**Hexacopter cargo delivery drone for a regional blood service**

**Who and why**
- A public blood service buys by open tender. It carries blood products between its depot and hospitals, where road traffic makes delivery times uncertain.
- Several depots share spares, so parts must interchange between aircraft.
- Volume: 100 aircraft a year.

**Cargo**
- Payload 9 kg; parcel up to 360 × 260 × 170 mm.
- Kept at 2 to 8 °C throughout the flight, with 0 to 35 °C outside, and the temperature logged.
- Shielded from rotor vibration; locked in until released by remote command.

**Flight**
- 18 minutes (0.3 h) with full payload, drawing 3,300 W on average.
- 44.4 V nominal, to suit the depots' chargers.
- Flies preset routes by satellite positioning, reports over the 5G network, and lands unattended.
- Works outdoors, in rain and dew.

**Size and mass**
- Ready to fly: within a 2.5 m circle and 0.7 m high, to pass the depot's doors.
- Taken apart for a van: no piece larger than 850 × 700 × 700 mm.
- 17 kg ready to fly, without cargo.

**Safety**
- One stopped motor must end in a controlled descent.
- No single failed battery, converter or switch contact may stop more than one motor.
- Withstands a level landing at 3 g with full payload.

**Service**
- Batteries changed without tools, in 2 minutes.
- A damaged rotor and its support exchanged at the depot in 15 minutes, without soldering. It must not be possible to fit one in the wrong place.

## Design

**What has to be lifted**

I size for 28.5 kg: 9 kg of cargo and an aircraft of 19.5 kg, my current estimate, which is already above the 17 kg target. Each of six rotors then carries 28.5 × 9.81 / 6 = 47 N in hover. A level landing at 3 g puts 28.5 × 9.81 × 3 / 4 = 210 N into each of four legs.

**Six rotors of 700 mm**

Four rotors in a 2.5 m circle could be about 1,000 mm across and would need the least power, but an aircraft with four rotors falls when one stops. Eight could be about 655 mm. Their larger total disc area saves some 7% of power, and two more arms, at nearly 1 kg each, use that up.

With six rotors and one stopped, I also stop the opposite one. The other four carry 70 N each. Heading can then no longer be controlled on its own, and I have yet to ask the buyer whether such a descent counts as controlled.

Six rotors could grow to 800 mm in the same circle, but each would need about 1.8 N m in hover, more than the chosen motor's rated 1.6. I take 700 mm on a 1,500 mm motor circle, which leaves about 45 mm between neighbouring discs.

**Torque, power and energy**

A 700 mm disc has 0.385 m², so 47 N needs 328 W ideally. With a rotor efficiency of 0.7 and a drive efficiency of 0.85, that is 550 W a motor, or 3,300 W in all. At an estimated 2,800 rpm the shaft torque is 1.6 N m, exactly the motor's rating.

The motor turns 135 rpm per volt, which gives 0.071 N m per ampere. The controller's limit of 40 A in a phase therefore allows 2.8 N m and about 82 N of thrust, 1.75 times hover. Four-rotor flight needs about 2.4 N m, which is above the rating and so only for a short descent.

The motors drive directly; a reducer would add wear and mass. Two 12 × 24 × 6 bearings carry each rotor, and a wave washer preloads them.

Two packs of 44.4 V and 16 Ah hold 1,420 Wh. The flight uses 3,300 × 0.3 = 990 Wh, or 70%. At 5C one pack gives 80 A and hover takes about 75 A, so either pack alone can just hold the aircraft up while its voltage is near nominal.

**Arms that unplug**

Arms folded back along the body would add a 102 mm pod on each side of its 611 mm, making about 815 mm, too wide for the van. So each arm unplugs at its root.

An M66 collar nut draws the arm's flange home, and an 86 mm shank bears on two lands in a root block. A dowel engages 4 mm before the electrical contacts meet. It stands to one side for each direction of rotation, and a pin blanks the other hole, so an arm fits only stations of its own hand.

That leaves three stations for each arm. A fixed red port lamp would be wrong at two of them, so every arm has the same clear lens over a three-colour lamp, and the flight controller sets the colour by station. On a common seat, a propeller of the wrong hand would push the aircraft down. Each hand therefore has a screw circle of its own on hub, clamp and bell: 21 mm for clockwise, 25 mm for anticlockwise. The holes of the two lie 2 mm apart, against about 0.1 mm of play, so the screws of a wrong propeller find no thread.

The arm is a 35 × 0.7 mm tube in 6061. At the end of its sleeve, 82 N × 0.404 m = 33 N m gives 33,000 / 634 = 52 MPa. Tubes are sawn; flanges, blocks, mounts and nuts are turned and milled. The 600 cones and 1,200 pod shells a year justify moulds in ASA, and so they have draft and thin, even walls.

**Two plates instead of one**

At the outer block screws the arm's moment is 82 N × 0.492 m = 40 N m. A single 5 mm plate with a 50 mm tongue would see over 200 MPa at the screw holes. Two 2.5 mm plates in 7075, their mid-planes 50.5 mm apart, turn the moment into a pull of 800 N. Across two drilled 12 mm strips that is 800 / 37.5 = 21 MPa.

The root blocks and pillars hold the plates apart, and the distribution board lies between them. Laser cutting makes the open truss without tooling. Below, two 8 mm bulkheads and two side frames join hub, batteries, legs and cargo, so the ASA shells mainly keep weather out. At 100 a year I form the shells from sheet over plugs.

**A cold box that hangs softly**

A side door would open between legs with only 176 mm clear, less than the parcel's width. The door is therefore at the rear, hinged at the bottom, and its edge lies on the ground when open.

The box is a formed ASA tub screwed to two rails. These hang on four pairs of silicone isolators, with a bolt through each pair, so a torn isolator cannot drop the cargo.

The liner is 10 mm foam, 8 mm at the ceiling and down to 4 mm over two stiffening grooves in the floor. Its 0.57 m², with the air films on both faces, lets in about 38 W at 35 °C outside. That is 41 kJ in 18 minutes. Two 120 g phase-change packs can hold about 48 kJ, but take it up slowly: from air 3 K warmer, their open faces absorb only about 10 × 0.032 × 3 = 1 W. Most of the heat therefore goes into the parcel.

A servo turns a cam behind a keeper on the door. I estimate the foam seal's push at 30 N, so friction at 20 mm needs 30 × 0.3 × 0.02 = 0.2 N m, against 0.65 N m rated. The lead-in needs more, and 2 N m is available for a moment.

**Legs and skids**

Four 20 × 0.7 mm legs splay 18° to skids 584 mm apart. In a 3 g landing, without help from the cross tie, the section at the upper bolt hole sees 210 N × 92 mm / 139 mm³ = 140 MPa, half of the 6061's yield. The skids stand on their end caps, so the drilled section under a leg sees up to 210 N × 136 mm / 106 mm³ = 270 MPa. That is about the yield of 6061, so the skids are 7075. The leg sockets combine a curved seat with an inclined bore, so I print them in PA12 at 400 a year.

**Power and leads that survive one fault**

Each arm has its own fuse and a potted speed controller in its pod. The arming line comes straight from the packs through either pole of the switch, with a resistor for each arm. Two separate 5 V converters feed the flight controller, and a third converter feeds only the mission computer.

Supply and signal leads run inside the arm tubes. Each battery slides onto a keyed socket and is locked by two captive knobs, about 11 turns each.

Propellers, motor windings and magnets, bearings, packs, antennas, cameras and computers are bought.

**Order of building and service**

The lower frame goes into the belly shell, then the hub with its blocks and board, then the upper plate. The box's rails, roof and latch follow while their bolts can still be reached. The avionics deck comes next, and every lead is plugged in before the canopy closes. The box, landing gear, arms, propellers and batteries follow. An arm comes off at one nut.

**Check against the brief**

- Interchangeable spares: to be tested, above all on the arms, which plug in with 0.05 mm of play.
- Payload 9 kg: thrust is 1.75 times weight by calculation; to be tested, since hover alone takes all of the motors' rated torque. Their heating with steering and climb on top has to be worked out first; it may call for a stronger motor or less mass.
- Parcel: met. Behind the cold packs the bay is about 425 × 298 mm, and 190 mm high under the probe.
- 2 to 8 °C: to be tested. The probe for logging is fitted, but the packs' capacity covers the flight only, not waiting on the ground, and they absorb too slowly. I have to size packs with far more surface, or thicker foam.
- Vibration: to be tested.
- Locked until remote release: met by the latch, whose cam reaches 9 mm behind the keeper and is pushed only along its shaft; its lead-in torque is to be tested.
- 18 minutes: energy suffices; to be tested.
- 3,300 W: just missed by calculation; to be tested. Hover alone reaches it, and the electronics come on top. With 0.5 kg saved, after any mass that stronger packs add, hover would need 3,300 × (28 / 28.5)^1.5 = 3,210 W, which leaves them 90 W.
- 44.4 V: met.
- Route, 5G link and unattended landing: equipment fitted; to be tested.
- Rain: to be tested. Vents and drains are open, so the speed controllers are potted. The distribution board must also be varnished, with its plugs masked, which isn't in the model yet.
- 2.5 m and 0.7 m: met, at 2.19 m and 611 mm.
- Van: met. With arms off, the body is about 748 × 611 × 611 mm.
- 17 kg: missed by about 2.5 kg. Aluminium tubes and plates are part of the reason. I have to work out what carbon-fibre ones save, at a higher price, and ask the buyer whether the rest of the excess may stay.
- One motor stopped: to be tested, and open with the buyer as heading control is lost. How long four motors bear 2.4 N m is still to be calculated.
- Single electrical fault: met by the circuit for a converter or switch contact; missed for a battery. Flight on one pack, close to its 80 A, is to be tested, and below 3,300 / 80 = 41 V one pack cannot hold the aircraft up, so both need a higher continuous current, to be worked out for the end of the flight with steering on top. That may cost mass, thicker leads and larger plugs.
- 3 g level landing: met by calculation at the legs and skids; the printed sockets and the formed box are to be tested. The same load on two legs would reach yield.
- Batteries: no tools, met; 2 minutes to be tested.
- Arm exchange: no soldering, met; 15 minutes to be tested; no wrong place, met. An arm fits only the stations of its own hand and works alike at all three, and a propeller fits only bells of its own hand.

The model below has neither the stronger packs nor the saving of 0.5 kg; both must be in it before release.

Three more weak spots remain. On a hard floor the loaded skids bend by an estimated 2 mm, so the eyes at the ends of the cross tie, 1.5 mm up, touch the ground; thicker end caps must lift them clear. The formed belly and box thin to an estimated 0.6 mm in places, and the box has only 1° of draft: both need thicker sheet, and the box more draft. Full thrust draws about 180 A, above the packs' continuous 160 A, so it is allowed for seconds only, and the stronger packs must be chosen to cover it.

design.py (build123d, millimetres) builds the pieces and their assembly, and ends with product, the parts list, where each made piece names the folder of its shop programs. Its other words: bodies: what moves as one, the first standing still; joins: how the copies of a body hold; joints: a tree, each at 0 in the pose drawn; after: joints that move first; holds_by: the pair that keeps a setting, or hand, or load; cables: drawn only; order: each copy with the way it comes from, and how far; show: about six seconds of the product at work; yearly: how many are made in a year; spec: the ratings, loads, sizes and flows of such a product; drives: what moves each axis; tools: tool points with their payload; balances: it walks, flies, swims or balances. Part 1 of 5:

FILE: design.py
"""Six-rotor delivery drone for 9 kg of cooled cargo. The nose is at -x, port at -y, and the skids stand on z = 0."""

import functools
import math

from build123d import *


# Rotors and arms. Along an arm, sizes run from the face that its collar nut draws it against.
MOTOR_CIRCLE = 1500
MOTOR_Z = 477  # where the axes of arm and motor cross
ARM_L = 450
DIHEDRAL = 5
REAR_HEADING = 18  # the rear arms leave their shoulders at this angle to the centre line
# name, place on the motor circle, heading of the arm, hand (+1 anticlockwise from above), angle of the blades
ROTORS = [
    ("front port", 210, 210, -1, -19),
    ("port", 270, 270, 1, 52),
    ("rear port", 330, -REAR_HEADING, -1, 0),
    ("rear starboard", 30, REAR_HEADING, 1, 1),
    ("starboard", 90, 90, -1, 14),
    ("front starboard", 150, 150, 1, 15),
]
FRONT, SIDE, REAR = 5, 4, 3  # the starboard arms, by their place in that list
TUBE_D, TUBE_WALL = 35, 0.7
SHANK_L, SHANK_PLAY, SHANK_BORE, SHANK_WAIST_D, SHANK_WAIST = 86, 0.05, 33.2, 34.7, (-77, -17)  # bears in the root block on two lands
SOCKET_D, SPIGOT_PLAY = 35.2, 0.24  # room for a drawn tube's tolerance and its glue
COLLAR_D, COLLAR_FROM, COLLAR_TO, COLLAR_LIP_D = 73, -10, 6, 56.6
COLLAR_THREAD, COLLAR_PITCH = 66, 1.5
PELLET_D, PELLET_L, PELLET_X = 3, 3, -4  # nylon in the thread locks the collar nut
COLLAR_FLUTES, FLUTE_D, FLUTE_DEPTH = 16, 6, 1.2
FLANGE_D, FLANGE_T, FLANGE_WEB, SLEEVE_D, SLEEVE_END = 62, 3, 6, 37.6, 46  # the tube is bonded in the sleeve, against the web
LUG_W, LUG_FLATS, TUBE_PIN_HOLE, KEY_W, KEY_L = 6, 41, 3.2, 3, 4  # lugs for the cone's screws, which also pin the tube; the plug's key
DOWEL_D, DOWEL_SEAT_D, DOWEL_HOLE, DOWEL_L, DOWEL_R = 3, 2.98, 3.1, 25, 22  # the dowel is 4 in its hole before the contacts meet
DOWEL_ANGLE, CODING_PIN_L = 45, 6  # to one side of the top for each hand of rotor; a pin blanks the block's other hole
CONE_D, CONE_WALL, CONE_DRAFT, CONE_KNEE, CONE_TIP, CONE_END = 56, 1.2, 1, 26, 124, 130
CONE_SCREW_X, CONE_SCREW_ANGLES = 19, (45, 135, 225, 315)

# Root block
BLOCK_L, BLOCK_NECK_D, BLOCK_BAR_D, BLOCK_W = 100.5, 37.5, 70, 48
BLOCK_RECESS_D, BLOCK_RECESS = 57, 7
RIB_X, RIB_T = (-44, -96.5), 8
RIB_SCREW_Y, RIB_TAP, RIB_POCKET = 19, 10, (30, 16, 6)
SOCKET_FLOAT, ARM_PLUG_L, ARM_PIN_D, ARM_PIN_L = 0.3, 12, 4, 9  # the socket floats, so that the contacts carry no load

# Motor pod. Heights run from the arm's axis along the motor's.
POD_D, POD_BOTTOM, POD_TOP, POD_WALL, POD_DRAFT = 102, -23, 24, 1.3, 1.5
POD_LOW_R, POD_TOP_R, POD_LOW_HOLE, POD_TOP_HOLE, POD_NECK, POD_NECK_R = 12, 4.5, 74.6, 90.5, 57, 1
MOUNT_SHOULDER, MOUNT_SHOULDER_T, MOUNT_SPIGOT, MOUNT_BORE, MOUNT_BORE_Z = -49, 4, 48, 29.25, 1.2
MOUNT_D, MOUNT_WIDE_X, MOUNT_END, MOUNT_LOW, MOUNT_TOP = 48, -25, 24, 1.2, 7
MOUNT_HOLE_D, CABLE_HOLE_D, CABLE_HOLE_Z = 21, 12, -6
MOUNT_SCREW_X, DRAIN_X, DRAIN_D = (-91, -80, -69), -60, 3
POD_DRAINS = [(-39, -11), (-39, 11)]  # at the low side
COVER_D, COVER_BOTTOM, COVER_T, COVER_SCREW_XY = 76, -24, 1.6, 17
COVER_BOSS_D, COVER_BOSS_H, COVER_RIM_T = 7, 2, 0.8
COVER_GROOVE_R, COVER_GROOVE_W, COVER_GROOVE_ARC, COVER_GROOVE_DEPTH = (27, 32), 2.5, 44, 1
LENS_X, LENS_D, LENS_H, LENS_HOLE, LENS_SPIGOT = 28, 16, 7, 11, 2.4
PLUG_X, PLUG_D, PLUG_HOLE = -23, 14, 10
ESC_D, BOARD_T, ESC_POST = 72, 1.6, 20
ESC_Z = COVER_BOTTOM + COVER_T + COVER_BOSS_H
PHASE_R, PHASE_ANGLES = 32, (90, 0, -90)  # pads under the winding
ESC_PLUS, ESC_MINUS, ESC_SIGNAL = (-27, 9), (-27, -9), (-27, 0)
CAN_D, CANS = 10, [(x, side * y) for x, y in ((9.3, 9.3), (-9.3, 9.3), (-19.2, 5.3)) for side in (-1, 1)]  # storage capacitors
ESC_TOP = ESC_Z + BOARD_T
POTTING_TOP = ESC_TOP + 2.5  # over the bridge and every soldered joint

# Outrunner motor 8110, 135 rpm/V. Heights run from its base
BASE_D, BASE_FOOT, BASE_SEAT_D, BASE_H, BASE_TUBE_D, BASE_BORE = 58, 7, 55.9, 20, 28, 21.5
BASE_SCREW_R, BASE_TAP, BASE_SPOKE, BASE_WINDOW_R, BASE_CORNER = 18, 8, 8, (14.5, 26), 3.5
BEARING_BORE, BEARING_D, BEARING_W, BEARING_RING_D = 12, 24, 6, 15.8  # 6901
STATOR_D, STATOR_BORE, STATOR_YOKE_D, STATOR_H, STATOR_TEETH, COIL_END = 81, 56, 61, 10, 36, 2.5
RING_D, RING_BORE, RING_FROM, RING_TO, MAGNETS, MAGNET_T, MAGNET_W = 88, 85.8, 5.5, 24.5, 42, 2, 5
BELL_UNDER, BELL_RIM, BELL_CONE, BELL_TOP, BELL_HUB_D, BELL_BOSS_D = 21.5, 25.5, 28, 31, 32, 16
BELL_WINDOWS, BELL_SPOKE, BELL_WINDOW_R, BELL_CORNER = 6, 6, (19, 41), 4
SHAFT_HEAD_D, SHAFT_HEAD_T, SPIGOT_D, SPIGOT_H, SHAFT_END, SHAFT_BORE = 15, 2, 10, 8, -3.5, 7.5
SHAFT_FILLET, SHAFT_SEAT_D, JOURNAL_PLAY = 0.5, 12.5, 0.02  # the journal slides into the bearings, with retaining compound
WAVE_D, WAVE_BORE, WAVE_T, WAVE_H = 15.6, 12.8, 0.2, 0.9  # preloads the bearings with 20 N; 1.88 high when free
SHIM_D, SHIM_T, CIRCLIP_T, GROOVE_D, GROOVE_W = 15.5, 0.5, 1, 11.5, 1.1  # DIN 471
PROP_D, PROP_PITCH, PROP_HUB_D, PROP_HUB_H, PROP_SCREW_R = 700, 234, 36, 9, {-1: 10.5, 1: 12.5}  # each hand of propeller fits only its own bells
# radius, chord and thickness of a blade
BLADE = [(12, 25, 7.5), (32, 26, 7.5), (58, 36, 7), (88, 54, 6.5), (125, 62, 6), (175, 57, 5), (230, 48, 4), (285, 37, 3), (325, 27, 2.2), (PROP_D / 2, 12, 1.2)]
CLAMP_D, CLAMP_T = 32, 3

BELLY_Z, SEAM_Z, SEAM_GAP, SKIN = 329, 436, 0.4, 1.2
NOSE_X, TAIL_X, HULL_Y = -256, 243, 217
HULL = [(TAIL_X, 194, 18), (130, HULL_Y, 120), (-177, HULL_Y, 34), (NOSE_X, 80, 22)]  # corners of the starboard half, with their radii
BELLY_DRAFT, BELLY_R, CANOPY_DRAFT = 2, 12, 6
DOME_NOSE, DOME_SIDE, DOME_TAIL = 130, 122, 30  # how far the canopy draws in
STUB_END, STUB_ROOT, STUB_EDGE = -13, -112, 4
STUB_LOW, STUB_HIGH = ((36, 35.5, 33), (43, 52, 24)), ((36, 39, 31), (43, 39, 24))  # half width, height and corner, at end and root
SHOULDER = [(STUB_END, -60), (STUB_END, 43), (-112, 41), (-175, -8), (-175, -60)]  # along and across the rear arm
SHOULDER_R, SHOULDER_H, SHOULDER_FOOT_Y, SHOULDER_SLOPE, SHOULDER_FLOOR = 8, 42, 192, 33, 334
NECK_NOTCH = 42
SEAM_LIP, SEAM_LAP, SEAM_GROOVE, SEAM_BEND = 0.6, 3, 1.6, 2  # an H-profile takes the leaning rims of both shells
VENT_X, VENT_Y, VENT_L, VENT_W = 176, 211, 38, 6
DRAIN_AT, BELLY_DRAIN_D = (14, 170), 10
OUTLET_Z, OUTLET_Y, OUTLET_D = 502, (12, 20, 28, 36), 6
DISPLAY_Z, DISPLAY_W, DISPLAY_H, DISPLAY_T, DISPLAY_HOLE = 392, 50, 76, 4, 8
SWITCH_X, SWITCH_HOLE = 175, 16.25
GNSS_D, GNSS_MAST, GNSS_H, GNSS_HOLE = 58, 114, 22, 9
MAST_FLANGE_D, MAST_FLANGE_T, MAST_BOSS_D, MAST_THREAD, MAST_STUD, MAST_TAP = 46, 2.5, 14, 8, 8, 8.5
JACK_D, JACK_H, JACK_PLUG, JACK_SLOT, MAST_LEAD_Z = 6.9, 8, 4, (3, 3.5), 2  # the mast's plug turns in a coaxial jack in its foot
WHIP_SIDE_Y, WHIP_REAR, WHIP_L, WHIP_DROP, WHIP_OFFSET, SMA_D, SMA_L, SMA_HOLE = 271, (186, 236), 205, 14, 25, 6.35, 6, 6.5
WHIP_STUD_X, WHIP_NUT = 11, (11.5, 18, 18.8)  # the coupling nut's mouth, shoulder and end
DATA_AT, DATA_HOLE = (147, 226), 8.2
NOSE_CABLE, BOX_CABLE, GROMMET_HOLE = (30, 380), (140, 0), 12  # y and z in the nose, x and y in the belly

# Hub frame
PLATE_T, PLATE_LOW, PLATE_HIGH = 2.5, 408, 456  # inner faces of the two plates
TONGUE_W, TONGUE_END, TONGUE_ROOT, TONGUE_STRIP = 50, -35.5, -106, 12
PLATE_FRONT, PLATE_SIDE, PLATE_RIM, FRONT_RIM, SIDE_RIM = -194, 197, 8, 15, 19
BEAM_W, BRACE_W, WINDOW_R, PILLAR_D, PILLAR_WALL = 10, 12, 5, 10, 2.5
DECK_T, STRINGER_Y, STRINGER_W = 2, 30, 8
STIFFENER_W, STIFFENER_H, STIFFENER_T, STIFFENER_HEEL = 10, 8, 1, 6  # they lift the deck's first mode well over the blades' rate
POST_W, POST_TAP, POST_CROSS, POST_INSERT = 10, 8, (16, 32), (6, 8)  # the lower cross hole has a steel insert
NOSE_POST, TAIL_POST_X = (-238, 58), 232
BULKHEAD_T, BULKHEAD_TOP, UPRIGHT_W = 8, 339, 8
SIDE_FOOT, SIDE_APEX, SIDE_STRUT, SIDE_PAD, SIDE_PAD_SCREW, SIDE_SCREW_Z, SIDE_TAP = 26, (6, 62), 5, 22, 15, (4.4, 56), 9.5  # side frames, over the belly's floor
PDB_L, PDB_W, PDB_T, PDB_POST, PDB_HOLE_X = 140, 112, 2, 6, 64
PDB_ARM_X, PDB_SIGNAL_X, XT60_PITCH, XT60_IN, XT60_L, XT60_Z = (-46, -8, 30), 17, 7.2, 7.7, 15.3, 4  # XT60 socket and signal plug of each arm
PDB_BATTERY_X, PDB_BATTERY_Y, XT90_PITCH, XT90_L, XT90_Z = -58, 12, 10.9, 24.6, 5  # XT90 plug of each battery
PDB_PLUGS = {"signals": (64, -15), "computer": (64, 0), "switch A": (64, 9.5), "switch B": (64, 19), "supply A": (52, -17.5), "supply B": (52, 14), "servo": (52, 27)}
LEAD_HOLE = 3  # for 14 AWG
CANOPY_POST_IN, CANOPY_POST_Y, CANOPY_POST_H = 14, 56, 65
PLATE_UNDER, PLATE_OVER = PLATE_LOW - PLATE_T, PLATE_HIGH + PLATE_T
DECK_TOP = PLATE_OVER + DECK_T
CANOPY_Z = DECK_TOP + CANOPY_POST_H + SKIN
# Avionics on their deck: place and length
MODULES = {"Mission computer": (-120, 96), "Flight controller": (0, 80), "Modem": (88, 60), "Satellite receiver": (150, 46)}
MODULE_W, MODULE_EDGE, MODULE_POST = 70, 5, 10

# Batteries
BATTERY_Y, CAP_W, CAP_H, CAP_Z, CAP_T, CAP_WALL, CAP_R = 125, 116, 140, 336, 7, 1.6, 12
PACK_W, PACK_H, PACK_WALL, PACK_TAPER, RUNNER_H, RUNNER_Y = 104, 56, 1.2, (12, 3.5), 2.5, 45  # the tapered nose finds the bay
PACK_END = TAIL_X + 1
KNOB_Y, KNOB_Z, KNOB_L, KNOB_D, KNOB_STEM_D, KNOB_FOOT_D = 29, PLATE_LOW + POST_CROSS[0], 42, 26, 11, 20
PEG_Z, PEG_D, PEG_L = 462, 10, 8
KNOB_INSERT, KNOB_STUD, WASHER_T, CAP_SCREW_Z = 8, 30, 0.5, 372
RETAINER_D, RETAINER_T, KNOB_FLOAT, CAP_BOSS_D = 8, 1, 8, 13  # unscrewed, a knob stays in the cap and draws the pack out
CAP_RIB_W = 12  # the two ribs that carry the knobs' pull down to the pack
TRAY_T, TRAY_SIDE, TRAY_END, TRAY_RAMP, TRAY_RAMP_ANGLE, TRAY_SCREW_Y = 1, 11, 222, 12, 15, 14  # the ramp starts under the bay's sill
TRAY_W, TRAY_WINDOW_W, POWER_Z, POWER_SCREW_Y, POWER_WINDOW = PACK_W + 3, 78, 368, 24, (36, 16)
POWER_PLATE_H, POWER_PLATE_T, POWER_PLATE_SCREW, POWER_FLANGE, POWER_BACK = 30, 3, 9, 5.5, 8
POWER_NOSE, POWER_KEY, CONTACT_D, CONTACT_Y = 14, 5, 6, 8  # one cut corner keys the nose; plus lies to port in both bays

# Landing gear
GEAR_X, LEG_PITCH, LEG_SPLAY, LEG_D, LEG_L = 5, 196, 18, 20, 300
SKID_Y, SKID_D, SKID_L, SKID_CAP_D, SKID_CAP_L, SKID_CAP_END = 292, 18, 490, 27, 30, 4
SKID_Z = SKID_CAP_D / 2
SKID_CAP_BORE, SKID_PLUG_L = 17.5, 14
FOOT_D, FOOT_FROM, FOOT_TO, FOOT_SPIGOT, FOOT_BORE, FOOT_THREAD = 26, 4, 16, 22, 15.5, 22
LEG_SOCKET_D, LEG_SLEEVE_D, LEG_SOCKET_L, LEG_BOLT_AT, LEG_BOLT_HOLE = 46, 27, 46, 35, 4.5
FOOT_BOLT_AT, FOOT_BOLT_HOLE = 28, 3.2
LEG_SCREW_R, LEG_SCREW_SEAT, LEG_SCREW_ROOM = 18, 7, 8.4
TIE_D, EYE_D, EYE_T, EYE_TAIL, EYE_SEAT, EYE_PLAY = 10, 24, 14, 34, 13, 0.2
LEG_X = (GEAR_X - LEG_PITCH / 2, GEAR_X + LEG_PITCH / 2)

# Cargo box
BOX_Z, BOX_H, BOX_W, BOX_FRONT, BOX_END, BOX_R, BOX_DRAFT, BOX_WALL = 48, 277, 321, -232, 224, 6, 1, 1.2
GROOVE_X, GROOVE_Y, GROOVE_L, GROOVE_WIDE, GROOVE_DEEP = -9, 97, 360, 34, 6
DOOR_GAP, DOOR_END, DOOR_DRAFT = 0.5, 241, 1.2
DOOR_OPEN = 96  # its edge then lies on the ground, which carries what is set on it
HINGE_Y, HINGE_L, HINGE_LEAF, HINGE_T, HINGE_K, HINGE_HOLE_X, HINGE_HOLE_Y = 72, 25, 13, 1.2, 4.4, 8.5, 7.5
HINGE_PLATE = (7, 24, 3)
RAIL_Z, RAIL_T, RAIL_IN, RAIL_DROP, RAIL_FRONT, RAIL_END, ROOF_T = 320, 1.2, 136, 22, -200, 220, 0.8
RAIL_NARROW, RAIL_PAD = 13, 22  # the top flange is wide only at the hangers and the bridge
WALL_SCREW_X, WALL_SCREW_DROP, WALL_HOLE, CLINCH_HOLE = (-175, -60, 55, 170), 13, 5, 5.4  # the wall's holes leave room for its expansion
HANGER_Y, ISOLATOR_D, ISOLATOR_HOLE, HANGER_D, HANGER_FLANGE_T = 149, 22, 14, 8, 2
LINER_T, CEILING_T, LINER_Y, LINER_TOP, LINER_END, DOOR_LINER_Y, DOOR_LINER_Z = 10, 8, 159, 270, 225.8, 156, 53.5
LINER_Z, LINER_FRONT = BOX_Z + BOX_WALL + LINER_T, BOX_FRONT + 2  # the top of the floor's foam, and the front liner's back
LOAD_FLOOR_T, LOAD_FLOOR_END, NUT_POCKET = 0.8, 223, (12, 30, 4.5)  # skin, foam and the box's floor are bonded into one panel
STRAP_W, STRAP_T, STRAP_SPAN, STRAP_SLOT, STRAP_ROLL = 25, 1, 300, (4, 27), 26
SEAL_W, SEAL_T = 6, 6  # squeezed to 4 between the door's liner and the others
BRIDGE_X, BRIDGE_T, BRIDGE_Y, BRIDGE_TOP, BRIDGE_DROP, BRIDGE_SCREW_Y = 197, 2, 159, 22, 32, (142, 154)
LATCH_Z, CAM_L, CAM_W, CAM_T, CAM_LEAD = 301, 20, 18, 3, 4  # the lead is twice the seal's squeeze
KEEPER_T, KEEPER_W, KEEPER_Z, KEEPER_BACK, KEEPER_CATCH = 1.5, 60, 278.5, 38, 9
REED_Y, PROBE_AT, PROBE_D, PROBE_HOLE_D = 70, (185, -70), 8, 7.7  # the foam closes round the probe
COLD_PACK, COLD_PACK_Y, RACK_W, RACK_Z = (160, 100, 8), 60, 20, 85  # the packs stand in a rack at the front wall
# Standard servo: case 40.4 x 20, 25-tooth spline
SERVO_L, SERVO_W, SERVO_UP, SERVO_DOWN, SERVO_AXIS, SERVO_EARS, SERVO_EAR_T = 40.4, 20, 10, 26.7, 10.1, 54.5, 2.5
SERVO_HOLES, SERVO_BOSS, SPLINE_D, SPLINE_H, SPLINE_TEETH = (49.5, 10), 1.6, 5.9, 3.8, 25

# Sensor pod and its frame
FRAME_Z, FRAME_T, FRAME_FRONT, FRAME_END, FRAME_TONGUE, FRAME_PEAK, FRAME_LOW = 404, 1.5, -431, -264, (-231, 419, 445), (-280, 464), 414
FRAME_Y = NOSE_POST[1] + POST_W / 2 + FRAME_T
CROSS_X, CROSS_L, CROSS_W, CROSS_BAR, FRAME_SLOT = -327, 96, 108, 8, 8
FRAME_KNEE, FLANK_OPENING, FLANK_STRUTS = -414, [(-400, 412), (-275, 412), (-283, 455)], [(-346, 440), (-316, 408), (-278, 460)]
LID_WINDOW_X, LID_WINDOW_W, SENSOR_SCREW_X, SENSOR_SCREW_Y = (26, -13), 74, (-15, 22), 47  # where the frame lies on the pod's lid
SENSOR_X, SENSOR_H, SENSOR_WALL, SENSOR_R, LID_T = -410, 50, 1.8, 4, 1.5
SENSOR_PLAN = [(44, 48, 10), (12, 81, 14), (-34, 81, 6), (-44, 66, 6)]
SENSOR_CHIN = (11, 22)
SENSOR_WELLS, WELL_D, WELL_DEPTH = [(-22, 73), (6, 73), (36, 26)], 4, 0.8
CAMERA_AT, CAMERA_D, CAMERA_HOOD = (-9, 10), 26, (45, 38, 15)
RANGER_AT, RANGER_D, RANGER_HOOD = (-7, 58), 18, (26, 24, 5)
RADAR_AT, RADAR_SIZE = (-7, -43), (38, 44, 14)
STEREO_Z, STEREO_Y, STEREO_D, GLAND_AT = -15, 48, 14, (10, -34)

# Metric screws: pitch, tap drill, clearance hole
PITCH, TAP_DRILL, CLEAR = {3: 0.5, 4: 0.7, 5: 0.8, 6: 1}, {3: 2.5, 4: 3.3, 5: 4.2, 6: 5}, {3: 3.4, 4: 4.5, 5: 5.5}
BUTTON_HEAD = {3: (5.7, 1.65, 2), 4: (7.6, 2.2, 2.5)}  # ISO 7380: diameter, height, key

UP = (Align.CENTER, Align.CENTER, Align.MIN)
DOWN = (Align.CENTER, Align.CENTER, Align.MAX)
SIDES = (-1, 1)
FLIP, TO_TAIL, TO_NOSE = Rot(180, 0, 0), Rot(0, 90, 0), Rot(0, -90, 0)  # turn a piece's z down, aft or forward


def sin(degrees):
    return math.sin(math.radians(degrees))


def cos(degrees):
    return math.cos(math.radians(degrees))


def tan(degrees):
    return math.tan(math.radians(degrees))


def polar(radius, degrees):
    return radius * cos(degrees), radius * sin(degrees)


def four(x, y):
    return [(i * x, j * y) for i in SIDES for j in SIDES]


def both_sides(half):
    """A closed outline from the corners of its +y half."""
    return [*half, *[(x, -y, *more) for x, y, *more in reversed(half)]]


def spot(frame, x, y=0, z=0):
    """A point of that frame, in the product's coordinates."""
    return (frame * Pos(x, y, z)).position


def way(frame, x, y, z):
    """A direction of that frame, in the product's coordinates."""
    return spot(frame, x, y, z) - frame.position


def blends(corners):
    """For each corner (x, y, radius): where its arc starts, its middle and its end. A radius shrinks to fit a short side."""
    points, count = [Vector(c[0], c[1]) for c in corners], len(corners)
    legs = [(points[k - 1] - p, points[(k + 1) % count] - p) for k, p in enumerate(points)]
    halves = [a.get_angle(b) / 2 for a, b in legs]
    wanted = [c[2] / tan(half) if len(c) > 2 else 0 for c, half in zip(corners, halves)]
    out = []
    for k, (p, (a, b), half, cut) in enumerate(zip(points, legs, halves, wanted)):
        if cut:
            cut *= min(1, 0.98 * a.length / (cut + wanted[k - 1]), 0.98 * b.length / (cut + wanted[(k + 1) % count]))
            a, b = a.normalized(), b.normalized()
            out.append((p + a * cut, p + (a + b).normalized() * cut * (1 - sin(half)) / cos(half), p + b * cut))
        else:
            out.append((p, None, p))
    return out


def outline(corners):
    """The face within corners (x, y) or (x, y, radius), looking up."""
    arcs, edges = blends(corners), []
    for (start, middle, end), following in zip(arcs, arcs[1:] + arcs[:1]):
        if middle is not None:
            edges.append(Edge.make_three_point_arc(start, middle, end))
        edges.append(Edge.make_line(end, following[0]))
    face = Face(Wire(edges))
    return face if face.normal_at().Z > 0 else -face


def inset(corners, by):
    """Anticlockwise corners, with each side moved inward."""
    points, out = [Vector(c[0], c[1]) for c in corners], []
    for k, p in enumerate(points):
        a, b = (Vector(0, 0, 1).cross(v).normalized() for v in (p - points[k - 1], points[(k + 1) % len(points)] - p))
        q = p + (a + b) * (by / (1 + a.dot(b)))
        out.append((q.X, q.Y, *[r - by for r in corners[k][2:]]))
    return out


def about_z(profile):
    """The half section (radius, z) of a round piece."""
    return Plane.XZ * outline(profile)


def about_x(profile):
    """The half section (radius, x) of a round piece."""
    return outline([(x, r, *more) for r, x, *more in profile])


def drill_depth(size, thread):
    """The tap drill goes three pitches deeper than the thread."""
    return thread + 3 * PITCH[size]


def tapped(size, thread):
    """The room of a blind tapped hole, going down from z = 0."""
    core, depth = TAP_DRILL[size] / 2, drill_depth(size, thread)
    return Solid.revolve(about_z([(0, 1), (size / 2, 1), (size / 2, -thread), (core, -thread), (core, -depth), (0, -depth - core * tan(20))]), 360, Axis.Z)


def sector(inner, outer, spoke, count, corner):
    """One of the windows between straight spokes, the first of which lies along x."""
    with BuildSketch() as window:
        Circle(outer)
        Circle(inner, mode=Mode.SUBTRACT)
        apex = polar(spoke / 2 / sin(180 / count), 180 / count)
        Polygon(apex, *[Vector(apex) + Vector(polar(2 * outer, a)) for a in (0, 360 / count)], align=None, mode=Mode.INTERSECT)
        fillet(window.vertices(), corner)
    return window.face()


def arm_frames(place, heading):
    """The level frame and the rising frame of an arm, both at its collar."""
    x, y, _ = Vector(polar(MOTOR_CIRCLE / 2, place)) - Vector(polar(ARM_L * cos(DIHEDRAL), heading))
    level = Pos(x, y, ROOT_Z) * Rot(0, 0, heading)
    return level, level * Rot(0, -DIHEDRAL, 0)


ROOT_Z = MOTOR_Z - ARM_L * sin(DIHEDRAL)
LEVELS, ARMS = zip(*[arm_frames(place, heading) for _, place, heading, *_ in ROTORS])
PODS = [arm * Pos(ARM_L, 0, 0) for arm in ARMS]
MOTORS = [pod * Pos(0, 0, MOUNT_TOP) for pod in PODS]
BELLS = [motor * Rot(0, 0, blades - heading) for motor, (_, _, heading, _, blades) in zip(MOTORS, ROTORS)]


# ---------------------------------------------------------------- arms

TUBE_END = ARM_L + MOUNT_SHOULDER
CONE_R = CONE_D / 2 - CONE_WALL  # inside, at the collar
SHANK_R, PILOT_R, LUG_END = (SOCKET_D - SHANK_PLAY) / 2, CONE_R - 0.2, CONE_SCREW_X + LUG_W / 2
LUG_R = PILOT_R - (LUG_END - FLANGE_WEB) * tan(CONE_DRAFT)
SHANK_OUTSIDE = [(SHANK_R - 0.4, -SHANK_L), (SHANK_R, 1.5 - SHANK_L), (SHANK_R, SHANK_WAIST[0]), (SHANK_WAIST_D / 2, SHANK_WAIST[0] + 1),
                 (SHANK_WAIST_D / 2, SHANK_WAIST[1] - 1), (SHANK_R, SHANK_WAIST[1]), (SHANK_R, 0, 0.5), (FLANGE_D / 2, 0)]
# radius, from and to of each step outboard of the flange
FLANGE_STEPS = [(FLANGE_D / 2, 0, FLANGE_T), (PILOT_R, FLANGE_T, FLANGE_WEB), (SLEEVE_D / 2, FLANGE_WEB, LUG_END - LUG_W), (LUG_R, LUG_END - LUG_W, LUG_END), (SLEEVE_D / 2, LUG_END, SLEEVE_END)]
SLEEVE_INSIDE = [(SOCKET_D / 2 + 0.4, SLEEVE_END), (SOCKET_D / 2, SLEEVE_END - 0.7), (SOCKET_D / 2, FLANGE_WEB), (SHANK_BORE / 2, FLANGE_WEB)]
DOWEL_SEATS = {hand: Rot(hand * DOWEL_ANGLE, 0, 0) * Pos(0, 0, DOWEL_R) * TO_NOSE for hand in SIDES}  # their z points inboard
CONE_SCREW_SEATS = [Pos(CONE_SCREW_X, 0, 0) * Rot(angle, 0, 0) for angle in CONE_SCREW_ANGLES]
CONE_FROM = FLANGE_T + 0.2
CONE_SCREW_R = CONE_D / 2 - (CONE_SCREW_X - CONE_FROM - 3) * tan(CONE_DRAFT)
CONE_INSIDE = [(CONE_R, CONE_FROM), (CONE_R - (CONE_KNEE - CONE_FROM) * tan(CONE_DRAFT), CONE_KNEE), (TUBE_D / 2 + 0.2, CONE_TIP), (TUBE_D / 2 + 0.1, CONE_END)]
CONE_OUTSIDE = [(r + CONE_WALL, x) for r, x in CONE_INSIDE]
COLLAR_INSIDE = [(COLLAR_THREAD / 2, COLLAR_FROM), (COLLAR_THREAD / 2, FLANGE_T), (COLLAR_LIP_D / 2, FLANGE_T), (COLLAR_LIP_D / 2, COLLAR_TO)]
COLLAR_OUTSIDE = [(COLLAR_D / 2 - 1.5, COLLAR_TO), (COLLAR_D / 2, COLLAR_TO - 1.5), (COLLAR_D / 2, COLLAR_FROM + 0.5), (COLLAR_D / 2 - 0.5, COLLAR_FROM)]
FLUTE_R = COLLAR_D / 2 - FLUTE_DEPTH + FLUTE_D / 2
MOUNT_FROM = MOUNT_SHOULDER - MOUNT_SPIGOT
SPIGOT_R = (TUBE_D - SPIGOT_PLAY) / 2 - TUBE_WALL
MOUNT_OUTSIDE = [(SPIGOT_R - 0.4, MOUNT_FROM), (SPIGOT_R, MOUNT_FROM + 0.8), (SPIGOT_R, MOUNT_SHOULDER), (TUBE_D / 2, MOUNT_SHOULDER),
                 (TUBE_D / 2, MOUNT_SHOULDER + MOUNT_SHOULDER_T), (MOUNT_D / 2, MOUNT_WIDE_X), (MOUNT_D / 2, MOUNT_END)]
MOTOR_SCREWS = [polar(BASE_SCREW_R, a) for a in range(0, 360, 90)]
COVER_SCREWS = four(COVER_SCREW_XY, COVER_SCREW_XY)
PHASE_PADS = [polar(PHASE_R, a) for a in PHASE_ANGLES]


def rib_screws(plate_z):
    """Where the screws from one hub plate enter a root block, in the arm's level frame."""
    middle = plate_z - ROOT_Z + math.copysign(RIB_TAP / 2, ROOT_Z - plate_z)
    return [(x / cos(DIHEDRAL) - middle * tan(DIHEDRAL), side * RIB_SCREW_Y, plate_z - ROOT_Z) for x in RIB_X for side in SIDES]


def make_arm_tube():
    with BuildPart() as tube:
        with BuildSketch(Plane.YZ.offset(FLANGE_WEB)):
            Circle(TUBE_D / 2)
            Circle(TUBE_D / 2 - TUBE_WALL, mode=Mode.SUBTRACT)
        extrude(amount=TUBE_END - FLANGE_WEB)
        with Locations(*CONE_SCREW_SEATS):
            Cylinder(TUBE_PIN_HOLE / 2, TUBE_D, align=UP, mode=Mode.SUBTRACT)
        with Locations(*[(ARM_L + x, 0, 0) for x in MOUNT_SCREW_X]):
            Cylinder(CLEAR[3] / 2, TUBE_D, align=DOWN, mode=Mode.SUBTRACT)
        with Locations((ARM_L + DRAIN_X, 0, 0)):
            Cylinder(DRAIN_D / 2, TUBE_D, align=DOWN, mode=Mode.SUBTRACT)
    return tube.part


def make_arm_flange():
    """The arm's root in one piece: a shank for the block, a flange for the collar nut, and a sleeve for the tube."""
    steps = [(r, x) for r, *ends in FLANGE_STEPS for x in ends]
    with BuildPart() as flange:
        revolve(about_x([*SHANK_OUTSIDE, *steps[1:], *SLEEVE_INSIDE, (SHANK_BORE / 2, -SHANK_L)]), Axis.X)
        # four flats leave the lugs, and the corners that hold the dowel
        with BuildSketch(Plane.YZ.offset(FLANGE_T)):
            Circle(FLANGE_D)
            Rectangle(LUG_FLATS, LUG_FLATS, mode=Mode.SUBTRACT)
        extrude(amount=LUG_END, mode=Mode.SUBTRACT)
        with Locations(*CONE_SCREW_SEATS):
            Cylinder(3 / 2, FLANGE_D, align=UP, mode=Mode.SUBTRACT)
        with Locations(*DOWEL_SEATS.values()):
            Cylinder(DOWEL_SEAT_D / 2, FLANGE_WEB, align=DOWN, mode=Mode.SUBTRACT)
        with BuildSketch():
            with Locations((-SHANK_L, 0)):
                SlotOverall(2 * KEY_L, KEY_W)
        extrude(amount=SHANK_R + 1, mode=Mode.SUBTRACT)
    return flange.part


def make_arm_cone():
    with BuildPart() as cone:
        revolve(about_x(CONE_INSIDE + CONE_OUTSIDE[::-1]), Axis.X)
        with Locations(*CONE_SCREW_SEATS):
            Cylinder(CLEAR[3] / 2, CONE_D, align=UP, mode=Mode.SUBTRACT)
    return cone.part


def make_collar_nut():
    with BuildPart() as nut:
        revolve(about_x(COLLAR_INSIDE + COLLAR_OUTSIDE), Axis.X)
        with BuildSketch(Plane.YZ.offset(COLLAR_FROM)):
            with PolarLocations(FLUTE_R, COLLAR_FLUTES):
                Circle(FLUTE_D / 2)
        extrude(amount=COLLAR_TO - COLLAR_FROM, mode=Mode.SUBTRACT)
    return nut.part


BLOCK_INSIDE = [(BLOCK_RECESS_D / 2, 0), (BLOCK_RECESS_D / 2, -BLOCK_RECESS), (SOCKET_D / 2 + 1, -BLOCK_RECESS), (SOCKET_D / 2, -BLOCK_RECESS - 1), (SOCKET_D / 2, -BLOCK_L)]
BLOCK_GAPS = [(RIB_X[1] + RIB_T / 2, RIB_X[0] - RIB_T / 2), (RIB_X[0] + RIB_T / 2, COLLAR_FROM)]  # the neck between ribs and head
BLOCK_LEVEL = Rot(0, DIHEDRAL, 0)  # the level frame, seen from the block
PELLET_SEAT = Pos(PELLET_X, 0, COLLAR_THREAD / 2 - PELLET_L)
SOCKET_PINS = [Pos(RIB_X[1], side * BLOCK_W / 2, 0) * Rot(-90 * side, 0, 0) for side in SIDES]  # two screws whose tips keep the socket


def rib_pocket(plate_z):
    """The middle of the pocket in whichever rib is the thicker toward that plate."""
    x, _, z = rib_screws(plate_z)[-1 if plate_z > ROOT_Z else 0]
    return x, 0, z


def make_root_block():
    with BuildPart() as block:
        revolve(about_x([*BLOCK_INSIDE, (BLOCK_BAR_D / 2, -BLOCK_L), (BLOCK_BAR_D / 2, BLOCK_GAPS[1][0]), (COLLAR_THREAD / 2, BLOCK_GAPS[1][0]),
                         (COLLAR_THREAD / 2, -1), (COLLAR_THREAD / 2 - 1, 0)]), Axis.X)
        for start, end in BLOCK_GAPS:
            revolve(about_x([(BLOCK_NECK_D / 2, start), (BLOCK_BAR_D, start), (BLOCK_BAR_D, end), (BLOCK_NECK_D / 2, end)]), Axis.X, mode=Mode.SUBTRACT)
        # flats for the two hub plates, and the ribs' flanks
        with BuildSketch(Plane(BLOCK_LEVEL * Location(Plane.YZ.offset(2 * COLLAR_FROM)))):
            Rectangle(2 * BLOCK_BAR_D, 2 * BLOCK_BAR_D)
            with Locations((0, (PLATE_LOW + PLATE_HIGH) / 2 - ROOT_Z)):
                Rectangle(BLOCK_W, PLATE_HIGH - PLATE_LOW, mode=Mode.SUBTRACT)
        extrude(amount=-BLOCK_L, mode=Mode.SUBTRACT)
        with Locations(*[BLOCK_LEVEL * Pos(p) for p in rib_screws(PLATE_HIGH)], *[BLOCK_LEVEL * Pos(p) * Rot(180, 0, 0) for p in rib_screws(PLATE_LOW)]):
            add(tapped(4, RIB_TAP), mode=Mode.SUBTRACT)
        with BuildSketch(*[Plane(BLOCK_LEVEL * Pos(rib_pocket(z))) for z in (PLATE_LOW, PLATE_HIGH)]):
            SlotOverall(*RIB_POCKET[:2], rotation=90)
        extrude(amount=RIB_POCKET[2], both=True, mode=Mode.SUBTRACT)
        with Locations(*[Pos(-BLOCK_RECESS, 0, 0) * seat * FLIP for seat in DOWEL_SEATS.values()]):
            CounterSinkHole(DOWEL_HOLE / 2, DOWEL_HOLE / 2 + 0.7, -COLLAR_FROM - BLOCK_RECESS, 90)
        with Locations(SOCKET_PINS[0]):
            Hole(3 / 2, BLOCK_W)
        with Locations(PELLET_SEAT):
            Cylinder(PELLET_D / 2 - 0.05, PELLET_L + 1, align=UP, mode=Mode.SUBTRACT)
    return block.part


def make_locking_pellet():
    with BuildPart() as pellet:
        Cylinder(PELLET_D / 2, PELLET_L, align=UP)
    return pellet.part


def make_motor_mount():
    with BuildPart() as mount:
        revolve(about_x([*MOUNT_OUTSIDE, (0, MOUNT_END), (0, MOUNT_FROM)]), Axis.X)
        # the bore lies high, and leaves a thick wall for the screws
        with Locations(Pos(MOUNT_FROM, 0, MOUNT_BORE_Z) * TO_NOSE):
            Hole(MOUNT_BORE / 2, MOUNT_SPIGOT - 1)
        # the head is cut down to a flat tongue
        with Locations((MOUNT_SHOULDER + MOUNT_SHOULDER_T, 0, MOUNT_TOP)):
            Box(2 * MOUNT_D, 2 * MOUNT_D, MOUNT_D, align=(Align.MIN, Align.CENTER, Align.MIN), mode=Mode.SUBTRACT)
        with Locations((MOUNT_SHOULDER + MOUNT_SHOULDER_T, 0, MOUNT_LOW)):
            Box(2 * MOUNT_D, 2 * MOUNT_D, MOUNT_D, align=(Align.MIN, Align.CENTER, Align.MAX), mode=Mode.SUBTRACT)
        Hole(MOUNT_HOLE_D / 2)
        with Locations(*MOTOR_SCREWS):
            Hole(CLEAR[4] / 2)
        with Locations(*COVER_SCREWS):
            Hole(3 / 2)
        with Locations(*[(x, 0, 0) for x in MOUNT_SCREW_X]):
            Cylinder(3 / 2, TUBE_D, align=DOWN, mode=Mode.SUBTRACT)
        with Locations((DRAIN_X, 0, 0)):
            Cylinder(DRAIN_D / 2, TUBE_D, align=DOWN, mode=Mode.SUBTRACT)
        with BuildSketch(Plane.YZ.offset(MOUNT_SHOULDER)):
            with Locations((0, CABLE_HOLE_Z)):
                Circle(CABLE_HOLE_D / 2)
        extrude(amount=MOUNT_SHOULDER_T + 1, both=True, mode=Mode.SUBTRACT)
    return mount.part


def pod_body(height, edge, wall, neck_end):
    """One half of a pod with its neck, or with a wall the room in it. It stands on the parting, and hangs from it if height is negative."""
    rim, top = POD_D / 2 - wall, height - math.copysign(wall, height)
    with BuildPart() as body:
        revolve(about_z([(0, 0), (rim, 0), (rim - abs(top) * tan(POD_DRAFT), top, edge - wall), (0, top)]), Axis.Z)
        with BuildSketch(Plane.YZ.offset(-POD_D / 4)):
            Circle(TUBE_D / 2 + 0.1 + POD_WALL - wall)
            split(bisect_by=Plane.XZ, keep=Keep.BOTTOM if height > 0 else Keep.TOP)
        extrude(amount=POD_D / 4 - neck_end)
        fillet([edge for edge in body.edges() if edge.geom_type not in (GeomType.LINE, GeomType.CIRCLE)], POD_NECK_R + wall)
    return body.part


def pod_shell(height, edge, hole, drains=()):
    with BuildPart() as shell:
        add(pod_body(height, edge, 0, POD_NECK))
        add(pod_body(height, edge, POD_WALL, POD_NECK + 1), mode=Mode.SUBTRACT)
        Hole(hole / 2)
        for drain in drains:
            with Locations(drain):
                Hole(DRAIN_D / 2)
    return shell.part


def make_lower_pod_shell():
    return pod_shell(POD_BOTTOM, POD_LOW_R, POD_LOW_HOLE, POD_DRAINS)


def make_upper_pod_shell():
    return pod_shell(POD_TOP, POD_TOP_R, POD_TOP_HOLE)


COVER_SPIGOT_R = POD_LOW_HOLE / 2 - 0.15
CUP_R, CUP_FLOOR = COVER_SPIGOT_R - COVER_RIM_T, COVER_BOTTOM + COVER_T


def make_pod_cover():
    """Closes the pod from below; it is the cup in which the speed controller is potted, and cools it."""
    with BuildPart() as cover:
        revolve(about_z([(0, COVER_BOTTOM), (COVER_D / 2, COVER_BOTTOM), (COVER_D / 2, POD_BOTTOM), (COVER_SPIGOT_R, POD_BOTTOM),
                         (COVER_SPIGOT_R, POTTING_TOP), (CUP_R, POTTING_TOP), (CUP_R, CUP_FLOOR), (0, CUP_FLOOR)]), Axis.Z)
        with Locations(*[(x, y, CUP_FLOOR) for x, y in COVER_SCREWS]):
            Cylinder(COVER_BOSS_D / 2, COVER_BOSS_H, align=UP)
            Hole(CLEAR[3] / 2)
        with Locations((LENS_X, 0)):
            Hole(LENS_HOLE / 2)
        with Locations((PLUG_X, 0)):
            Hole(PLUG_HOLE / 2)
        with BuildSketch(Plane.XY.offset(COVER_BOTTOM)):
            for radius in COVER_GROOVE_R:
                for middle in (90, 270):
                    SlotArc(Edge.make_circle(radius, start_angle=middle - COVER_GROOVE_ARC / 2, end_angle=middle + COVER_GROOVE_ARC / 2), COVER_GROOVE_W)
        extrude(amount=COVER_GROOVE_DEPTH, dir=(0, 0, 1), mode=Mode.SUBTRACT)
    return cover.part


LENS_PROFILE = [(0, LENS_H), (LENS_D / 2, LENS_H, 6), (LENS_D / 2, 0), (LENS_HOLE / 2 - 0.05, 0), (LENS_HOLE / 2 - 0.05, -LENS_SPIGOT), (0, -LENS_SPIGOT)]


def make_lamp_lens():
    with BuildPart() as lens:
        revolve(about_z(LENS_PROFILE), Axis.Z)
    return lens.part


def make_service_plug():
    with BuildPart() as plug:
        revolve(about_z([(0, 1), (PLUG_D / 2 - 2, 1), (PLUG_D / 2 - 2, 1.6), (PLUG_D / 2, 1.6, 1), (PLUG_D / 2, 0), (PLUG_HOLE / 2, 0),
                         (PLUG_HOLE / 2, -COVER_T), (PLUG_HOLE / 2 + 0.5, -COVER_T), (PLUG_HOLE / 2 - 0.5, -COVER_T - 1.2), (0, -COVER_T - 1.2)]), Axis.Z)
    return plug.part


def make_potting():
    """Fills the cover to its brim, under and over the board; a drop of clear gel keeps it from the lamp."""
    with BuildPart() as potting:
        with Locations((0, 0, CUP_FLOOR)):
            Cylinder(CUP_R, POTTING_TOP - CUP_FLOOR, align=UP)
        with Locations((0, 0, ESC_Z)):
            Cylinder(ESC_D / 2, BOARD_T, align=UP, mode=Mode.SUBTRACT)
        with BuildSketch(Plane.XY.offset(ESC_Z)):
            with Locations(*COVER_SCREWS):
                Circle(COVER_BOSS_D / 2)
            with Locations((LENS_X, 0), (PLUG_X, 0)):
                Circle(LENS_HOLE / 2)
        extrude(amount=-COVER_BOSS_H, mode=Mode.SUBTRACT)
        with BuildSketch(Plane.XY.offset(ESC_TOP)):
            with Locations(*COVER_SCREWS):
                RegularPolygon(5.5 / 2, 6, major_radius=False, rotation=30)
            with Locations(*CANS):
                Circle(CAN_D / 2 + 0.1)
            with Locations(ESC_PLUS, ESC_MINUS, ESC_SIGNAL, *PHASE_PADS):
                Circle(LEAD_HOLE / 2 + 0.2)
        extrude(amount=POTTING_TOP - ESC_TOP, mode=Mode.SUBTRACT)
    return potting.part


def make_speed_controller():
    with BuildPart() as board:
        Cylinder(ESC_D / 2, BOARD_T, align=UP)
        with Locations(*COVER_SCREWS):
            Hole(3.2 / 2)
        with Locations(ESC_PLUS, ESC_MINUS, *PHASE_PADS):
            Hole(LEAD_HOLE / 2)
    return board.part


ARM_PINS = [(6, -2), (-6, -2), (0, 7)]  # plus, minus and the signal contacts, across the arm's plug


def make_arm_plug():
    with BuildPart() as plug:
        with BuildSketch(Plane.YZ):
            Circle(SHANK_BORE / 2 - 0.05)
        extrude(amount=ARM_PLUG_L)
        with BuildSketch():
            SlotOverall(2 * KEY_L - 0.1, KEY_W - 0.1)
            split(bisect_by=Plane.YZ)
        extrude(amount=SHANK_R - 0.5)
        with BuildSketch(Plane.YZ):
            with Locations(*ARM_PINS):
                Circle(ARM_PIN_D / 2)
        extrude(amount=-ARM_PIN_L)
        chamfer([edge for face in plug.faces().group_by(Axis.X)[0] for edge in face.edges()], 0.8)
    return plug.part


def make_arm_socket():
    """Its face lies 1 short of the plug's; the origin is the block's inner end."""
    r, face = SOCKET_D / 2 - SOCKET_FLOAT, BLOCK_L - SHANK_L - 1
    with BuildPart() as socket:
        revolve(about_x([(0, -2), (r, -2), (r, face - 0.5), (r - 0.5, face), (0, face)]), Axis.X)
        with Locations(*[Pos(face, y, z) * TO_TAIL for y, z in ARM_PINS]):
            CounterSinkHole(ARM_PIN_D / 2 + 0.02, ARM_PIN_D / 2 + 0.7, ARM_PIN_L, 90)
        with Locations(*[Pos(BLOCK_L, 0, 0) * seat for seat in SOCKET_PINS]):
            Hole(3 / 2 + SOCKET_FLOAT, 10 + 2 * SOCKET_FLOAT)
    return socket.part


# ---------------------------------------------------------------- motors and propellers

BASE_OUTSIDE = [(BASE_TUBE_D / 2, BASE_H), (BASE_TUBE_D / 2, BASE_FOOT + STATOR_H), (BASE_SEAT_D / 2 - 0.5, BASE_FOOT + STATOR_H), (BASE_SEAT_D / 2, BASE_FOOT + STATOR_H - 0.5),
                (BASE_SEAT_D / 2, BASE_FOOT), (BASE_D / 2, BASE_FOOT), (BASE_D / 2, 0)]
BEARING_SEAT_D = BEARING_D + 0.02  # for retaining compound
BASE_INSIDE = [(BEARING_D / 2 + 0.4, 0), (BEARING_SEAT_D / 2, 0.4), (BEARING_SEAT_D / 2, BEARING_W), (BASE_BORE / 2, BEARING_W), (BASE_BORE / 2, BASE_H - BEARING_W),
               (BEARING_SEAT_D / 2, BASE_H - BEARING_W), (BEARING_SEAT_D / 2, BASE_H - 0.4), (BEARING_D / 2 + 0.4, BASE_H)]
BELL_BOTTOM = BASE_H + WAVE_H
BELL_UNDERSIDE = [(BELL_BOSS_D / 2, BELL_BOTTOM), (BELL_BOSS_D / 2, BELL_UNDER), (RING_BORE / 2 - 0.45, BELL_UNDER), (RING_BORE / 2 - 0.05, BELL_UNDER + 0.4), (RING_BORE / 2 - 0.05, RING_TO), (RING_D / 2, RING_TO)]
BELL_TOPSIDE = [(RING_D / 2, BELL_RIM), (BELL_HUB_D / 2, BELL_CONE), (BELL_HUB_D / 2, BELL_TOP)]
BELL_BORE = SHAFT_SEAT_D - 0.03  # pressed on the shaft, up to its head
BELL_INSIDE = [(SHAFT_HEAD_D / 2 + 0.1, BELL_TOP), (SHAFT_HEAD_D / 2 + 0.1, BELL_TOP - SHAFT_HEAD_T - 0.2), (BELL_BORE / 2 + 0.5, BELL_TOP - SHAFT_HEAD_T - 0.2),
               (BELL_BORE / 2, BELL_TOP - SHAFT_HEAD_T - 0.7), (BELL_BORE / 2, BELL_BOTTOM)]
SHAFT_NECK = BELL_TOP - SHAFT_HEAD_T - 0.2
GROOVE_TOP, JOURNAL_D = -SHIM_T, BEARING_BORE - JOURNAL_PLAY
PROP_SCREWS = {hand: [polar(r, a) for a in range(45, 360, 90)] for hand, r in PROP_SCREW_R.items()}


def base_window():
    return sector(*BASE_WINDOW_R, BASE_SPOKE, 4, BASE_CORNER)


def bell_window():
    return sector(*BELL_WINDOW_R, BELL_SPOKE, BELL_WINDOWS, BELL_CORNER)


def make_motor_base():
    with BuildPart() as base:
        revolve(about_z(BASE_OUTSIDE + BASE_INSIDE), Axis.Z)
        for k in range(4):
            extrude(Rot(0, 0, 90 * k) * base_window(), BASE_H, dir=(0, 0, 1), mode=Mode.SUBTRACT)
        with Locations(*[Pos(p) * Rot(180, 0, 0) for p in MOTOR_SCREWS]):
            add(tapped(4, BASE_TAP), mode=Mode.SUBTRACT)
    return base.part

def make_motor_bell(hand):
    with BuildPart() as bell:
        revolve(about_z(BELL_UNDERSIDE + BELL_TOPSIDE + BELL_INSIDE), Axis.Z)
        for k in range(BELL_WINDOWS):
            extrude(Rot(0, 0, 360 / BELL_WINDOWS * k) * bell_window(), BELL_TOP, dir=(0, 0, 1), mode=Mode.SUBTRACT)
        with Locations(*[(x, y, BELL_TOP) for x, y in PROP_SCREWS[hand]]):
            Hole(3 / 2, BELL_TOP)
    return bell.part


def make_motor_shaft():
    r, top = JOURNAL_D / 2, BELL_TOP + SPIGOT_H
    with BuildPart() as shaft:
        revolve(about_z([(0, SHAFT_END), (r - 0.5, SHAFT_END), (r, SHAFT_END + 0.5), (r, BELL_BOTTOM), (SHAFT_SEAT_D / 2, BELL_BOTTOM + 1),
                         (SHAFT_SEAT_D / 2, SHAFT_NECK, SHAFT_FILLET), (SHAFT_HEAD_D / 2, SHAFT_NECK), (SHAFT_HEAD_D / 2, SHAFT_NECK + SHAFT_HEAD_T),
                         (SPIGOT_D / 2, SHAFT_NECK + SHAFT_HEAD_T, SHAFT_FILLET), (SPIGOT_D / 2, top - 0.5), (SPIGOT_D / 2 - 0.5, top), (0, top)]), Axis.Z)
        with BuildSketch(Plane.XY.offset(GROOVE_TOP)):
            Circle(BEARING_BORE)
            Circle(GROOVE_D / 2, mode=Mode.SUBTRACT)
        extrude(amount=-GROOVE_W, mode=Mode.SUBTRACT)
        Hole(SHAFT_BORE / 2)
    return shaft.part


def ring(outside, bore, height):
    with BuildPart() as part:
        Cylinder(outside / 2, height, align=UP)
        Hole(bore / 2)
    return part.part


def make_bearing_inner_ring():
    return ring(BEARING_RING_D, BEARING_BORE, BEARING_W)


def make_bearing_outer_ring():
    with BuildPart() as outer:
        Cylinder(BEARING_D / 2, BEARING_W, align=UP)
        chamfer(outer.edges().filter_by(GeomType.CIRCLE), 0.3)
        Hole(BEARING_RING_D / 2 + 0.1)
    return outer.part


def make_preload_washer():
    """Three waves, at their working height."""
    wave = (WAVE_H - WAVE_T) / 2
    rims = [Edge.make_spline([(*polar(d / 2, a), wave + wave * cos(3 * a)) for a in range(0, 360, 10)], periodic=True) for d in (WAVE_BORE, WAVE_D)]
    with BuildPart() as washer:
        extrude(Face.make_surface_from_curves(*rims), WAVE_T, dir=(0, 0, 1))
    return washer.part


TOOTH_W, SHOE_T, SLOT_W = 2.4, 1.2, 1.6


def make_stator_core():
    with BuildPart() as core:
        with BuildSketch():
            Circle(STATOR_D / 2)
            Circle(STATOR_BORE / 2, mode=Mode.SUBTRACT)
            foot, shoe, half = STATOR_YOKE_D / 2, STATOR_D / 2 - SHOE_T, tan(180 / STATOR_TEETH)
            slot = both_sides([(STATOR_D / 2 + 1, SLOT_W / 2), (shoe, shoe * half - TOOTH_W / 2), (foot, foot * half - TOOTH_W / 2)])
            with PolarLocations(0, STATOR_TEETH, 180 / STATOR_TEETH):
                Polygon(*slot, align=None, mode=Mode.SUBTRACT)
        extrude(amount=STATOR_H)
    return core.part


def make_stator_winding():
    """The coil ends of all teeth on one face of the core, and the links between them."""
    foot, shoe, half = STATOR_YOKE_D / 2, STATOR_D / 2 - SHOE_T - 0.3, tan(180 / STATOR_TEETH)
    with BuildPart() as winding:
        with BuildSketch():
            Circle(foot + 1)
            Circle(foot - 1, mode=Mode.SUBTRACT)
            with PolarLocations(0, STATOR_TEETH):
                Polygon(*both_sides([(shoe, shoe * half - 0.4), (foot, foot * half - 0.4)]), align=None)
        extrude(amount=COIL_END)
    return winding.part


def make_rotor_ring():
    with BuildPart() as rotor:
        with BuildSketch(Plane.XY.offset(RING_FROM)):
            Circle(RING_D / 2)
            Circle(RING_BORE / 2, mode=Mode.SUBTRACT)
        extrude(amount=RING_TO - RING_FROM)
        with BuildSketch(Plane.XY.offset(BASE_FOOT)):
            with PolarLocations(RING_BORE / 2 - MAGNET_T, MAGNETS):
                Rectangle(MAGNET_T + 0.3, MAGNET_W, align=(Align.MIN, Align.CENTER))
        extrude(amount=STATOR_H)
    return rotor.part


def make_circlip():
    inner = GROOVE_D / 2
    with BuildPart() as clip:
        with BuildSketch():
            with Locations((0, 0.35)):
                Circle(inner + 1.45)
            with Locations((0, -inner / 2)):
                Rectangle(10, inner, align=(Align.CENTER, Align.MAX))
            Circle(inner + 3.3, mode=Mode.INTERSECT)
            Circle(inner, mode=Mode.SUBTRACT)
            Rectangle(3.3, 2 * inner, align=(Align.CENTER, Align.MAX), mode=Mode.SUBTRACT)
        extrude(amount=CIRCLIP_T)
    return clip.part


def blade_section(radius, chord, thick, hand):
    """A cambered section, set to the propeller's pitch and easing flat into the hub."""
    angle = min(math.degrees(math.atan(PROP_PITCH / (2 * math.pi * radius))), 0.42 * (radius - BLADE[0][0]))
    camber = 0.04 * chord * min(1, angle / 5)

    def point(along, across):
        ahead, high = (0.45 - along) * chord, across * thick + camber * 4 * along * (1 - along)
        return Vector(radius, hand * (ahead * cos(angle) - high * sin(angle)), PROP_HUB_H / 2 + ahead * sin(angle) + high * cos(angle))

    form = [(1, 0.04), (0.7, 0.33), (0.35, 0.5), (0.1, 0.37)]
    points = [*[point(a, t) for a, t in form], point(0, 0), *[point(a, -t) for a, t in reversed(form)]]
    return Face(Wire([Edge.make_spline(points, parameters=[0, 3, 6.5, 9, 10.3, 11.6, 14, 17.5, 20.5]), Edge.make_line(points[-1], points[0])]))


def make_propeller(hand):
    with BuildPart() as propeller:
        Cylinder(PROP_HUB_D / 2, PROP_HUB_H, align=UP, rotation=(0, 0, 90))
        for turn in (0, 180):
            loft([Rot(0, 0, turn) * blade_section(*row, hand) for row in BLADE])
        Hole(SPIGOT_D / 2 + 0.03, PROP_HUB_H * 2)
        Cone(SPIGOT_D / 2 + SHAFT_FILLET, SPIGOT_D / 2, SHAFT_FILLET, align=UP, mode=Mode.SUBTRACT)
        with Locations(*PROP_SCREWS[hand]):
            Hole(3.2 / 2, PROP_HUB_H * 2)
    return propeller.part


def propeller_clamp_plan(hand):
    with BuildSketch() as plan:
        Circle(CLAMP_D / 2)
        Circle(SPIGOT_D / 2 + 0.25, mode=Mode.SUBTRACT)
        with Locations(*PROP_SCREWS[hand]):
            Circle(CLEAR[3] / 2, mode=Mode.SUBTRACT)
    return plan.face()


def make_propeller_clamp(hand):
    with BuildPart() as clamp:
        extrude(propeller_clamp_plan(hand), CLAMP_T)
    return clamp.part


# ---------------------------------------------------------------- fuselage

AT_SEAM = Pos(0, 0, -SEAM_Z)  # both shells have their origin in the middle of the seam
SEAM_LEVELS = [Pos(0, 0, -ROOT_Z) * level for level in LEVELS]
BAY_NOTCH_W, BAY_NOTCH_X, BAY_NOTCH_Z = PACK_W + 2, TRAY_END, BULKHEAD_TOP - 1
FRAME_SLOT_Y, FRAME_SLOT_Z = FRAME_Y - FRAME_T / 2, (FRAME_TONGUE[1] - 2, FRAME_TONGUE[2] + 2)
LEG_SPAN = (BELLY_Z - SKID_Z) / cos(LEG_SPLAY)
LEG_Y = SKID_Y - LEG_SPAN * sin(LEG_SPLAY)  # where a leg's axis meets the belly
UPRIGHT_Y = [BATTERY_Y + k * (TRAY_W + 1 + UPRIGHT_W) / 2 for k in SIDES]
SIDE_FRAME_Y = UPRIGHT_Y[1] + (UPRIGHT_W + BULKHEAD_T) / 2
SOCKET_SCREWS = [(0, -LEG_SCREW_R), *[(k * LEG_SCREW_R, SIDE_FRAME_Y - LEG_Y) for k in SIDES]]  # one into a bulkhead, two into a side frame
LEG_SCREWS = [(x + along, side * (LEG_Y + out)) for x in LEG_X for side in SIDES for along, out in SOCKET_SCREWS]
HANGERS = [(x, side * HANGER_Y) for x in LEG_X for side in SIDES]
CANOPY_POSTS = [(GEAR_X + x, y) for x, y in four(LEG_PITCH / 2 - CANOPY_POST_IN, CANOPY_POST_Y)]
GNSS_Y = spot(LEVELS[SIDE], *rib_screws(PLATE_HIGH)[0]).Y  # over the outer rib of a side arm's block
STUB_FOOT = STUB_END - STUB_LOW[0][1] * tan(BELLY_DRAFT / 2)
STUB_SLOPE = math.degrees(math.atan((STUB_LOW[1][1] - STUB_LOW[0][1]) / (STUB_FOOT - STUB_ROOT)))


def under_shoulder(x, y, side):
    """A frame on the sloping underside of a rear shoulder; its z points into the shell."""
    return Pos(x, side * y, BELLY_Z + (y - SHOULDER_FOOT_Y) * tan(SHOULDER_SLOPE)) * Rot(side * SHOULDER_SLOPE, 0, 0)


def under_stub(y, side):
    """The same under a side arm's socket."""
    return Pos(0, side * y, SEAM_Z - STUB_LOW[0][1] - (spot(LEVELS[SIDE], STUB_FOOT).Y - y) * tan(STUB_SLOPE)) * Rot(side * STUB_SLOPE, 0, 0)


def on_wall(x, y, z):
    """A frame on the nose or tail wall of the belly shell; its z points out."""
    out = math.copysign(1, x)
    return Pos(x - out * (SEAM_Z - z) * tan(BELLY_DRAFT), y, z) * Rot(0, out * (90 + BELLY_DRAFT), 0)
